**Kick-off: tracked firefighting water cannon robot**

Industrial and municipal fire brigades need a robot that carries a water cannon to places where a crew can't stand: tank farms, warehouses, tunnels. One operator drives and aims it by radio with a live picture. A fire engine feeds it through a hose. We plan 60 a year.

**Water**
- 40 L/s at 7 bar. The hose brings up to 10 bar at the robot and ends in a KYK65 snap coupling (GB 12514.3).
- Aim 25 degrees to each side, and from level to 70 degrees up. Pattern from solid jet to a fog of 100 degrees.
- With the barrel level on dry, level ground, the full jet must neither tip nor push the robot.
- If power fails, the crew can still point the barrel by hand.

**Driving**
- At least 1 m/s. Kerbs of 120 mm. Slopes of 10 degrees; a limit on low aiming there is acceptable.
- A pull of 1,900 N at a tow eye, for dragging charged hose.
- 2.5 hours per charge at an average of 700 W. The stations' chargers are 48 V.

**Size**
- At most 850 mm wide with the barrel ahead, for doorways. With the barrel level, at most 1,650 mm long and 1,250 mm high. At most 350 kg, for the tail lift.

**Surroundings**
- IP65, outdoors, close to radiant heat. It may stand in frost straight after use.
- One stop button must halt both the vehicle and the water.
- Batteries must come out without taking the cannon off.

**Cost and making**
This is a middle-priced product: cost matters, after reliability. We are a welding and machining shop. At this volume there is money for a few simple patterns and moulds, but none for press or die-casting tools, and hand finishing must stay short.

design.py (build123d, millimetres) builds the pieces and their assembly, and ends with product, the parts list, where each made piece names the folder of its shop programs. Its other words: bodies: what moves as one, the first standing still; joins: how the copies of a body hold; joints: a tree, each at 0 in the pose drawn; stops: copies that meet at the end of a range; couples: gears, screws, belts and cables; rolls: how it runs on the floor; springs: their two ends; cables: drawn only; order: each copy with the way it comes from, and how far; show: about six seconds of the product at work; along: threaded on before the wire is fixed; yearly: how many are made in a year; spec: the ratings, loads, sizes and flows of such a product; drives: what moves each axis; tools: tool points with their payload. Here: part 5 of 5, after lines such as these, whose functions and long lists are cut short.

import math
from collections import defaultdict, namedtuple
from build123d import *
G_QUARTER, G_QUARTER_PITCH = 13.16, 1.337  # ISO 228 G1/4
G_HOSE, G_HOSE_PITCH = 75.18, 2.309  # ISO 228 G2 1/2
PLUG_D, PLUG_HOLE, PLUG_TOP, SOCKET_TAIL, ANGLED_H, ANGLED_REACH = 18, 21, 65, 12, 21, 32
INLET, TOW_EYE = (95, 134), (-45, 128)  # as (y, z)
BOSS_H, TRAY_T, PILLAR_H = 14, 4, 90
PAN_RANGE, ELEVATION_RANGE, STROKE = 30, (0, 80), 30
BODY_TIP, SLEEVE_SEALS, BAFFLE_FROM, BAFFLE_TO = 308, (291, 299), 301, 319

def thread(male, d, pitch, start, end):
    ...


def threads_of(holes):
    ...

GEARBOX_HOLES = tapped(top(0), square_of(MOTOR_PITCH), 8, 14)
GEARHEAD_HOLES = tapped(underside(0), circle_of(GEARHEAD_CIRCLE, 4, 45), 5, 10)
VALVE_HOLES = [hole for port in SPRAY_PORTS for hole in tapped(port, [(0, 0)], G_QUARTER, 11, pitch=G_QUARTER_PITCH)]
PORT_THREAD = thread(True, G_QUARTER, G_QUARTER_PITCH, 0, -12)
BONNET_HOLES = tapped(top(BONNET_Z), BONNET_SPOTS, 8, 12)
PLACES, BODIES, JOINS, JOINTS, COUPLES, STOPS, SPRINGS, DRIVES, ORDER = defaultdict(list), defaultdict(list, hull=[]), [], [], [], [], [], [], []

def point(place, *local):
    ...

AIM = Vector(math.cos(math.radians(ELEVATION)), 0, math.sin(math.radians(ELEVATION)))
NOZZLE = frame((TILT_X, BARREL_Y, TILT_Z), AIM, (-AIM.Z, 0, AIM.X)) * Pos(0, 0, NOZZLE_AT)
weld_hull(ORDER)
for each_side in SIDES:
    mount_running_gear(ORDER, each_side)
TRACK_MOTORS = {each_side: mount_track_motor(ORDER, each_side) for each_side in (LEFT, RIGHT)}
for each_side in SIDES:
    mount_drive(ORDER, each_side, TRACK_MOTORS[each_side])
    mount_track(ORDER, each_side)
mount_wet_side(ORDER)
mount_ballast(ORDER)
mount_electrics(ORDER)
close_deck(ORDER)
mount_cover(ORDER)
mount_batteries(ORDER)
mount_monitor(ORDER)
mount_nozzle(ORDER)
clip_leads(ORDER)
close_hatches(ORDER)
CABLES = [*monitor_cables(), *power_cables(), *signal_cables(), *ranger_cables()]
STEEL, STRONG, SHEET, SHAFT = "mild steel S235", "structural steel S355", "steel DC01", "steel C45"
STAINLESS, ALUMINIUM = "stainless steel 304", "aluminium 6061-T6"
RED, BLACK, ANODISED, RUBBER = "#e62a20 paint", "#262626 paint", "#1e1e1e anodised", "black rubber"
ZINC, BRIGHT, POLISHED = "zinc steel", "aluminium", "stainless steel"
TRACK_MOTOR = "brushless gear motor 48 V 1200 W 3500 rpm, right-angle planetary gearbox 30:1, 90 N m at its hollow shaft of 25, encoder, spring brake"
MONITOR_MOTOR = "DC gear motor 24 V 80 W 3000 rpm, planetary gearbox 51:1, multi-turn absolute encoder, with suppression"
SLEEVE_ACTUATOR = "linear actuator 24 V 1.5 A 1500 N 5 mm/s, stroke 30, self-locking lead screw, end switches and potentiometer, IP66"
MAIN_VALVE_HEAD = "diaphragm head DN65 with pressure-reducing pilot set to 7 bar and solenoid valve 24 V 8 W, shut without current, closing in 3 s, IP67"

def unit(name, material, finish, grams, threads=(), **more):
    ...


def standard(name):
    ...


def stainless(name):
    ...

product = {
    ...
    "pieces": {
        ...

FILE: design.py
        "Track motor": unit(TRACK_MOTOR, "steel", BLACK, 9400, threads_of(GEARBOX_HOLES)),
        "Track motor output": unit(TRACK_MOTOR, "steel", "steel", 300),
        "Monitor motor": unit(MONITOR_MOTOR, "steel", "steel", 1500, threads_of(GEARHEAD_HOLES)),
        "Monitor motor shaft": unit(MONITOR_MOTOR, "steel", "steel", 40),
        "Worm": unit("case-hardened and ground worm, module 2.5, one start, pitch circle 40, bore 20 with keyway", "case-hardening steel 16MnCr5", "steel", 370),
        "Worm wheel": unit("throated worm wheel, module 2.5, 54 teeth, CuSn12Ni, bore 90 with keyway", "phosphor bronze", "bronze", 1450),
        "Loop elbow": unit("butt-welding elbow 90 degrees, 101.6 x 4, radius 102", STAINLESS, RED, 1550),
        "Return bend": unit("butt-welding return bend 180 degrees, 101.6 x 4, radius 102", STAINLESS, RED, 3100),
        "Inlet elbow": unit("butt-welding elbow 45 degrees, 70 x 3, radius 80", STAINLESS, POLISHED, 315),
        "Feed elbow": unit("butt-welding elbow 90 degrees, 70 x 3, radius 80", STAINLESS, POLISHED, 630),
        "Main valve body": unit("control valve body DN65 PN16, Kv 140, butt-welding ends 70 x 3, drain stub 18 x 2 on its outlet side", STAINLESS, POLISHED, 3600, threads_of(BONNET_HOLES)),
        "Main valve head": unit(MAIN_VALVE_HEAD, STAINLESS, POLISHED, 2900),
        "Floor drain": unit("non-return hull drain M22 x 1 with its seal, bore 14, IP67 from outside", STAINLESS, POLISHED, 22, [thread(True, 22, 1, 0, -7)]),
        "Drain valve": unit("automatic drain valve G1/4, bore 6, open under 0.3 bar, 1.6 MPa", STAINLESS, POLISHED, 40, [PORT_THREAD]),
        "Leak probe": unit("water leak probe 5 V, two stainless electrodes, potted lead", "plastic", "black plastic", 15),
        "Hose coupling": unit("fire hose snap coupling GB 12514.3 KYK65, female with three claws and seal, on G2 1/2 male, 1.6 MPa", ALUMINIUM, BRIGHT, 560,
                              [thread(True, G_HOSE, G_HOSE_PITCH, 0, -16)]),
        "Sleeve actuator": unit(SLEEVE_ACTUATOR, "aluminium", BLACK, 850),
        "Sleeve actuator rod": unit(SLEEVE_ACTUATOR, "aluminium", BLACK, 50),
        "Battery": unit("LiFePO4 battery 24 V 38 Ah for series use, with BMS protection, thermistor, touch-proof socket and carrying handle", "plastic", "dark blue plastic", 9500),
        "Battery plug": unit("keyed, latching, touch-proof battery plug, two poles, 150 A", "plastic", "red plastic", 70),
        "Track driver": unit("two-channel brushless motor driver 48 V 2 x 60 A, CAN, regenerative, with brake outputs and a pulse-tested safe-torque-off input", "aluminium", "aluminium", 1600),
        "Converter 24 V": unit("DC/DC converter 48 V to 24 V 20 A with enable input, potted", "aluminium", "aluminium", 480),
        "Converter 12 V": unit("DC/DC converter 48 V to 12 V 5 A with enable input, potted", "aluminium", "aluminium", 180),
        "Contactor": unit("sealed contactor 48 V 150 A with auxiliary contact, coil 24 V", "plastic", "black plastic", 330),
        "Precharge resistor": unit("aluminium-housed resistor 220 ohm 25 W", "aluminium", "aluminium", 20),
        "Fuse holder": unit("fuse block 58 V with 125 A main fuse, two 15 A fuses and a 2 A fuse", "plastic", "black plastic", 110),
        "Sensor fuses": unit("fuse block 32 V with six 1 A fuses", "plastic", "black plastic", 60),
        "CAN hub": unit("CAN star hub 24 V 2 W, four isolated ports that bear 58 V and cut a faulty branch off, potted", "plastic", "black plastic", 110),
        "Inclinometer": unit("two-axis inclination sensor 24 V 0.5 W, CAN, potted", "plastic", "black plastic", 30),
        "Data radio": unit("data radio 433 MHz 24 V 2 W, RS485, external antenna", "aluminium", "aluminium", 180),
        "Video transmitter": unit("video transmitter 1.4 GHz 12 V 6 W, external antenna", "aluminium", "aluminium", 180),
        "Camera": unit("explosion-proof bullet camera 12 V 3 W, IP68", STAINLESS, POLISHED, 550),
        "Pressure gauge": unit("pressure gauge 63 mm, 1.6 MPa, G1/4", STAINLESS, POLISHED, 180, [PORT_THREAD]),
        "Pressure transmitter": unit("pressure sensor 1.6 MPa 24 V 0.5 W, CAN, G1/4, welded cell", STAINLESS, POLISHED, 90, [PORT_THREAD]),
        "Cooling valve": unit("solenoid valve 24 V 8 W, G1/4, with strainer and two outlets, IP67", "brass", "brass", 280, [PORT_THREAD, *threads_of(VALVE_HOLES)]),
        "Spray nozzle": unit("spiral full-cone nozzle 170 degrees, G1/4, 16 L/min at 7 bar", "brass", "brass", 30, [thread(True, G_QUARTER, G_QUARTER_PITCH, 0, -10)]),
        "Light bar": unit("LED light bar 24 V 48 W, four cells, IP67", "aluminium", "#d8d8d8 plastic", 750),
        "Rear lamp": unit("round LED lamp 24 V 6 W, IP67", "aluminium", "white plastic", 150, [thread(True, 16, 1.5, 0, -12)]),
        "Ranger": unit("ultrasonic ranging sensor 12 V, CAN, M12, IP67", "plastic", RED, 15, [thread(True, 12, 1, 0, -20)]),

        "Charging socket": unit("flanged charging socket 58 V 15 A with cap, IP67", "zinc", "dark grey paint", 35),
        "Stop button": unit("emergency stop button 22 mm, 2 NC, 24 V 3 A, potted lead, IP67 front and rear", "plastic", "red plastic", 45, [thread(True, 22, 1, 0, -14)]),
        "Key switch": unit("key switch 22 mm, 60 V 3 A, potted lead, IP67 front and rear", STAINLESS, POLISHED, 60, [thread(True, 22, 1, 0, -14)]),
        "Antenna": unit("whip antenna 433 MHz and 1.4 GHz in a silicone sheath, on a self-latching push-pull plug, IP68", "plastic", "black plastic", 35),
        "Tow eye": unit("DIN 580 M12 eye bolt, stainless", STAINLESS, POLISHED, 170, [thread(True, 12, 1.75, 0, -20)]),
        "Buffer": unit("rubber buffer 15 x 20 with M5 stud", "rubber CR", RUBBER, 8, [thread(True, 5, 0.8, 0, -10)]),
        "Bulkhead socket": unit("keyed push-pull bulkhead socket M16 with its seal, multipole 15 A or coaxial insert, IP68", "brass", "chrome", 18, [thread(True, 16, 1.5, 0, -SOCKET_TAIL)]),
        "Straight plug": unit("keyed self-latching push-pull plug with cable grip, IP68", "plastic", "black plastic", 20),
        "Angled plug": unit("keyed self-latching push-pull plug, angled, with cable grip, IP68", "plastic", "black plastic", 20),
        "Gland": standard("GLAND M16"),
        "Cable clip": unit("P-clip for a 7 mm cable, stainless band 12 wide with EPDM lining, hole 5.5", STAINLESS, RUBBER, 4),
        "Bearing 6204 outer": unit("ball bearing 6204-2RS 20 x 47 x 14", "steel", "steel", 75),
        "Bearing 6204 inner": unit("ball bearing 6204-2RS 20 x 47 x 14", "steel", "steel", 31),
        "Bearing 6207 outer": unit("ball bearing 6207-2RS 35 x 72 x 17", "steel", "steel", 200),
        "Bearing 6207 inner": unit("ball bearing 6207-2RS 35 x 72 x 17", "steel", "steel", 90),
        "Bearing 61818 outer": unit("ball bearing 61818-2RS 90 x 115 x 13", "steel", "steel", 180),
        "Bearing 61818 inner": unit("ball bearing 61818-2RS 90 x 115 x 13", "steel", "steel", 100),
        "Drive seal": unit("double-lip shaft seal 45 x 62 x 8", "rubber NBR", RUBBER, 20),
        "Worm seal": unit("lip shaft seal 20 x 30 x 7", "rubber NBR", RUBBER, 5),
        "Housing O-ring": standard("ORING 86x2.5"),
        "O-ring 82x3": standard("ORING 82x3"),
        "O-ring 88x3": standard("ORING 88x3"),
        "O-ring 90x3": standard("ORING 90x3"),
        "O-ring 94x3": standard("ORING 94x3"),
        "O-ring 97x3": standard("ORING 97x3"),
        "O-ring 98x3": standard("ORING 98x3"),
        "Wheel circlip": unit("circlip DIN 471 20 x 1.2, stainless", "stainless spring steel 301", "steel", 2),
        "Spindle circlip": unit("circlip DIN 471 90 x 3, stainless", "stainless spring steel 301", "steel", 45),
        "Housing circlip": unit("circlip DIN 472 72 x 2.5, stainless", "stainless spring steel 301", "steel", 20),
        "Motor key": unit("parallel key DIN 6885 A 8 x 7 x 36", SHAFT, "steel", 15),
        "Sprocket key": unit("parallel key DIN 6885 A 10 x 8 x 45", SHAFT, "steel", 27),
        "Wheel key": unit("parallel key DIN 6885 A 6 x 6 x 22", SHAFT, "steel", 6),
        "Coupling key": unit("parallel key DIN 6885 A 4 x 4 x 18", SHAFT, "steel", 2),
        "Cross pin": unit("spring pin ISO 8752 4 x 26, stainless", "stainless spring steel 301", "steel", 2),
        "Stop pin": stainless("ISO2338 8x16"),
        "Disc spring": unit("disc spring DIN 2093 B 40 x 20.4 x 1.5, free height 2.65, stainless", "stainless spring steel 301", "steel", 11),
        "Screw M3x8 with thread lock": stainless("ISO4762 M3x8"),
        "Screw M4x6 with thread lock": stainless("ISO4762 M4x6"),
        "Screw M5x10 with thread lock": stainless("ISO4762 M5x10"),
        "Screw M5x12 with thread lock": stainless("ISO4762 M5x12"),
        "Screw M5x16 with thread lock": stainless("ISO4762 M5x16"),
        "Screw M5x20 with thread lock": stainless("ISO4762 M5x20"),
        "Screw M5x120 with thread lock": stainless("ISO4762 M5x120"),
        "Screw M6x12 with thread lock": stainless("ISO4762 M6x12"),
        "Screw M6x16 with thread lock": stainless("ISO4762 M6x16"),
        "Screw M6x30 with thread lock": stainless("ISO4762 M6x30"),
        "Screw M6x40 with thread lock": stainless("ISO4762 M6x40"),
        "Screw M6x90 with thread lock": stainless("ISO4762 M6x90"),
        "Screw M8x16 with thread lock": stainless("ISO4762 M8x16"),
        "Screw M8x30 with thread lock": stainless("ISO4762 M8x30"),
        "Screw M8x40 with thread lock": stainless("ISO4762 M8x40"),
        "Bolt M8x20 with thread lock": stainless("ISO4017 M8x20"),
        "Bolt M8x25 with thread lock": stainless("ISO4017 M8x25"),
        "Bolt M8x35 with thread lock": stainless("ISO4017 M8x35"),
        "Bolt M10x25 with thread lock": stainless("ISO4017 M10x25"),
        "Bolt M12x25 with thread lock": stainless("ISO4017 M12x25"),
        "Tension bolt": stainless("ISO4017 M12x160"),
        "Button screw with thread lock": unit("flanged button head screw M8 x 10, stainless", STAINLESS, POLISHED, 9, [thread(True, 8, 1.25, 0, -10)]),
        "Lid screw with thread lock": stainless("ISO10642 M3x6"),
        "Countersunk screw with thread lock": stainless("ISO10642 M8x20"),
        "Set screw M5x6 with thread lock": stainless("ISO4026 M5x6"),
        "Guide screw with thread lock": stainless("ISO4026 M6x10"),
        "Foot stud with thread lock": stainless("ROD M12x95"),
        "Tie rod": stainless("ROD M5x160"),
        "Clinch stud": standard("STUD M4x12"),
        "Board standoff": standard("STANDOFF M3x10"),
        "Pillar with thread lock": unit("hexagon spacer M6 x 90, male and female, stainless", STAINLESS, POLISHED, 60,
                                        [thread(True, 6, 1, 0, -10), thread(False, 6, 1, PILLAR_H, PILLAR_H - 14)]),
        "Tension nut": stainless("ISO4032 M12"),
        "Clinch nut M3": standard("CLINCH M3"),
        "Clinch nut M4": standard("CLINCH M4"),
        "Sealing washer M5": unit("bonded sealing washer 5.7 x 9, stainless with NBR lip", STAINLESS, POLISHED, 0.3),
        "Sealing washer M8": unit("bonded sealing washer 8.7 x 14, stainless with NBR lip", STAINLESS, POLISHED, 0.7),
        "Sealing washer M10": unit("bonded sealing washer 10.7 x 16, stainless with NBR lip", STAINLESS, POLISHED, 1.2),
        "Sealing washer quarter inch": unit("bonded sealing washer G1/4, 13.7 x 20.6, stainless with NBR lip", STAINLESS, POLISHED, 2.5),
        "Spacer ring M5": unit("spacer washer 5.3 x 10 x 2, stainless", STAINLESS, POLISHED, 0.9),
        "Spacer ring M8": unit("spacer washer 8.4 x 14 x 2, stainless", STAINLESS, POLISHED, 1.6),
        "Spacer ring M12": unit("spacer washer 13 x 24 x 2, stainless", STAINLESS, POLISHED, 5.0),
        "O-ring 34.5x2": standard("ORING 34.5x2"),
        "Breather": unit("pressure-equalising membrane vent M12 x 1 with its seal, IP68", "plastic", "black plastic", 4, [thread(True, 12, 1, 0, -10)]),
        "Grease nipple": unit("grease nipple DIN 71412 A M6, stainless", STAINLESS, POLISHED, 3, [thread(True, 6, 1, 0, -5)]),
        "Nut M3 with thread lock": stainless("ISO4032 M3"),
        "Nut M4 with thread lock": stainless("ISO4032 M4"),
        "Nut M5 with thread lock": stainless("ISO4032 M5"),
        "Nut M12 with thread lock": stainless("ISO4032 M12"),
        "Locknut M12": unit("panel nut M12 x 1, stainless", STAINLESS, POLISHED, 5, [thread(False, 12, 1, 0, 4)]),
        "Locknut M16": unit("panel nut M16 x 1.5, stainless", STAINLESS, POLISHED, 9, [thread(False, 16, 1.5, 0, 4)]),
        "Locknut M22": unit("panel nut M22 x 1, stainless", STAINLESS, POLISHED, 12, [thread(False, 22, 1, 0, 4)]),
    },
    "bodies": BODIES,
    "joins": JOINS,  # O-rings ("snap") are stretched into their grooves; lip seals and spring pins ("press") are sold over size and drawn as fitted
    "joints": JOINTS,
    "stops": STOPS,
    "couples": COUPLES,
    "springs": SPRINGS,
    "drives": DRIVES,
    "rolls": {"along": [1, 0, 0], "wheels": [["right drive", "Sprocket drum-1"], ["left drive", "Sprocket drum-3"]]},  # the drums roll in the tracks, and these on the floor
    "tools": [{"on": "Baffle-1", "at": point(NOZZLE, 0, 0, BAFFLE_TO), "payload_kg": 3}],  # the water in barrel and nozzle
    # 48 V, 125 A: two batteries in series, each on a touch-proof plug > main fuse > contactor > track driver (25 mm2); driver > each track motor, with its brake and encoder,
    #   in one 12 mm cable (60 A peak).
    # 48 V, 15 A: second fuse > both converters (2.5 mm2). Charging socket > third fuse > batteries (2 x 1.5 mm2, 7 mm).
    # 48 V, 2 A: fourth fuse > key switch > the converters' enable inputs, and > precharge resistor > track driver. The contactor closes once the driver's capacitors
    #   stand at nine tenths of the battery; the driver reads its auxiliary contact, and a welded contactor bars the next start.
    # 24 V, 20 A (14.5 A with every load on, 18.5 A peak): converter > controller board. Its relay bridges drive the pan and tilt motors (4.5 A each, 6.3 peak, 8 A fuses) and leave them
    #   open when they drop out, so that the handwheels turn freely; a short-proof bridge chip drives the sleeve actuator (1.5 A), whose potentiometer is fed through a diode
    #   and 470 ohm; three 7 mm cables. Its low-side switches work contactor (0.25 A) and main valve (0.3 A) from the stop loop, and cooling valve (0.3 A), rear lamps (0.5 A)
    #   and light bar (2 A) from a fuse each. Data radio, CAN hub, and track driver's logic with inclinometer and pressure transmitter have a 1 A fuse each.
    # 5 V, 1 A: made on the board behind a fuse of its own; it leaves the board only through resistors, to that potentiometer and the leak probe.
    # 12 V, 5 A: converter > sensor fuses, 1 A each > pan encoder, tilt encoder, front rangers, rear rangers, video transmitter, camera (the fourth 7 mm cable).
    # CAN: board > track driver, inclinometer and pressure transmitter, and > hub. Its isolated ports > each encoder (in its motor's cable) and each chain of four rangers.
    #   RS485: board > data radio alone.
    # The stop button's first contact (3 A fuse) breaks the contactor's coil, so that the track drives lose power and their brakes fall in; it also shuts the main valve, and drops
    #   the pan and tilt relays and the sleeve's bridge. Its second contact opens the driver's safe-torque-off input, whose test pulses find a crushed lead.
    # Every lead to the cover or the monitor parts at a keyed plug on the deck, in the open or under one of the two lids.
    "cables": CABLES,
    "order": ORDER,
    "show": [{"move": {"roll": 400}, "seconds": 1.5}, {"light": True, "seconds": 0.3}, {"move": {"tilt": -30, "pan": 28}, "seconds": 1.3},
             {"move": {"pattern": STROKE}, "seconds": 0.6}, {"move": {"pan": -28}, "seconds": 1.4}, {"move": {"tilt": 20, "pan": 0, "pattern": 0}, "seconds": 1.3}],
    # Recoil is 214 N a bar, 716 high. The main valve holds the monitor to 7 bar whatever the hose brings, so a level jet gives 1,070 N m against 1,590 N m of weight,
    #   and asks a friction of 0.48 of the tracks: on dry ground the whole range of elevation is free at 40 L/s. Without current (stop, key, flat battery) the valve shuts.
    #   The controller holds the barrel at 45 degrees or more while water runs, until the operator confirms dry ground, and again once the spray nozzles open.
    #   On a slope the controller opens it only with the barrel raised 3 degrees for each degree that the inclinometer reads; it shuts it if the leak probe gets wet.
    # The hull's seams are welded tight all round, and thread lock seals the threads that pass it.
    "spec": {"grams": 320000, "volts": 48, "watts": 700, "run_hours": 2.5, "ip": 65, "use": "vehicle, outdoor, wet",
             "loads": [{"on": "Tow eye-1", "newtons": 1900, "way": [-1, 0, 0]}, {"on": "Baffle-1", "newtons": 1500, "way": list(-AIM)}, {"in": "Return bend-1", "bar": 10}],
             "flows": [{"of": "water", "bar": 7, "in": [-50, *INLET], "out": point(NOZZLE, 48.5, 0, BAFFLE_TO - 3), "bore": 4}]},
}
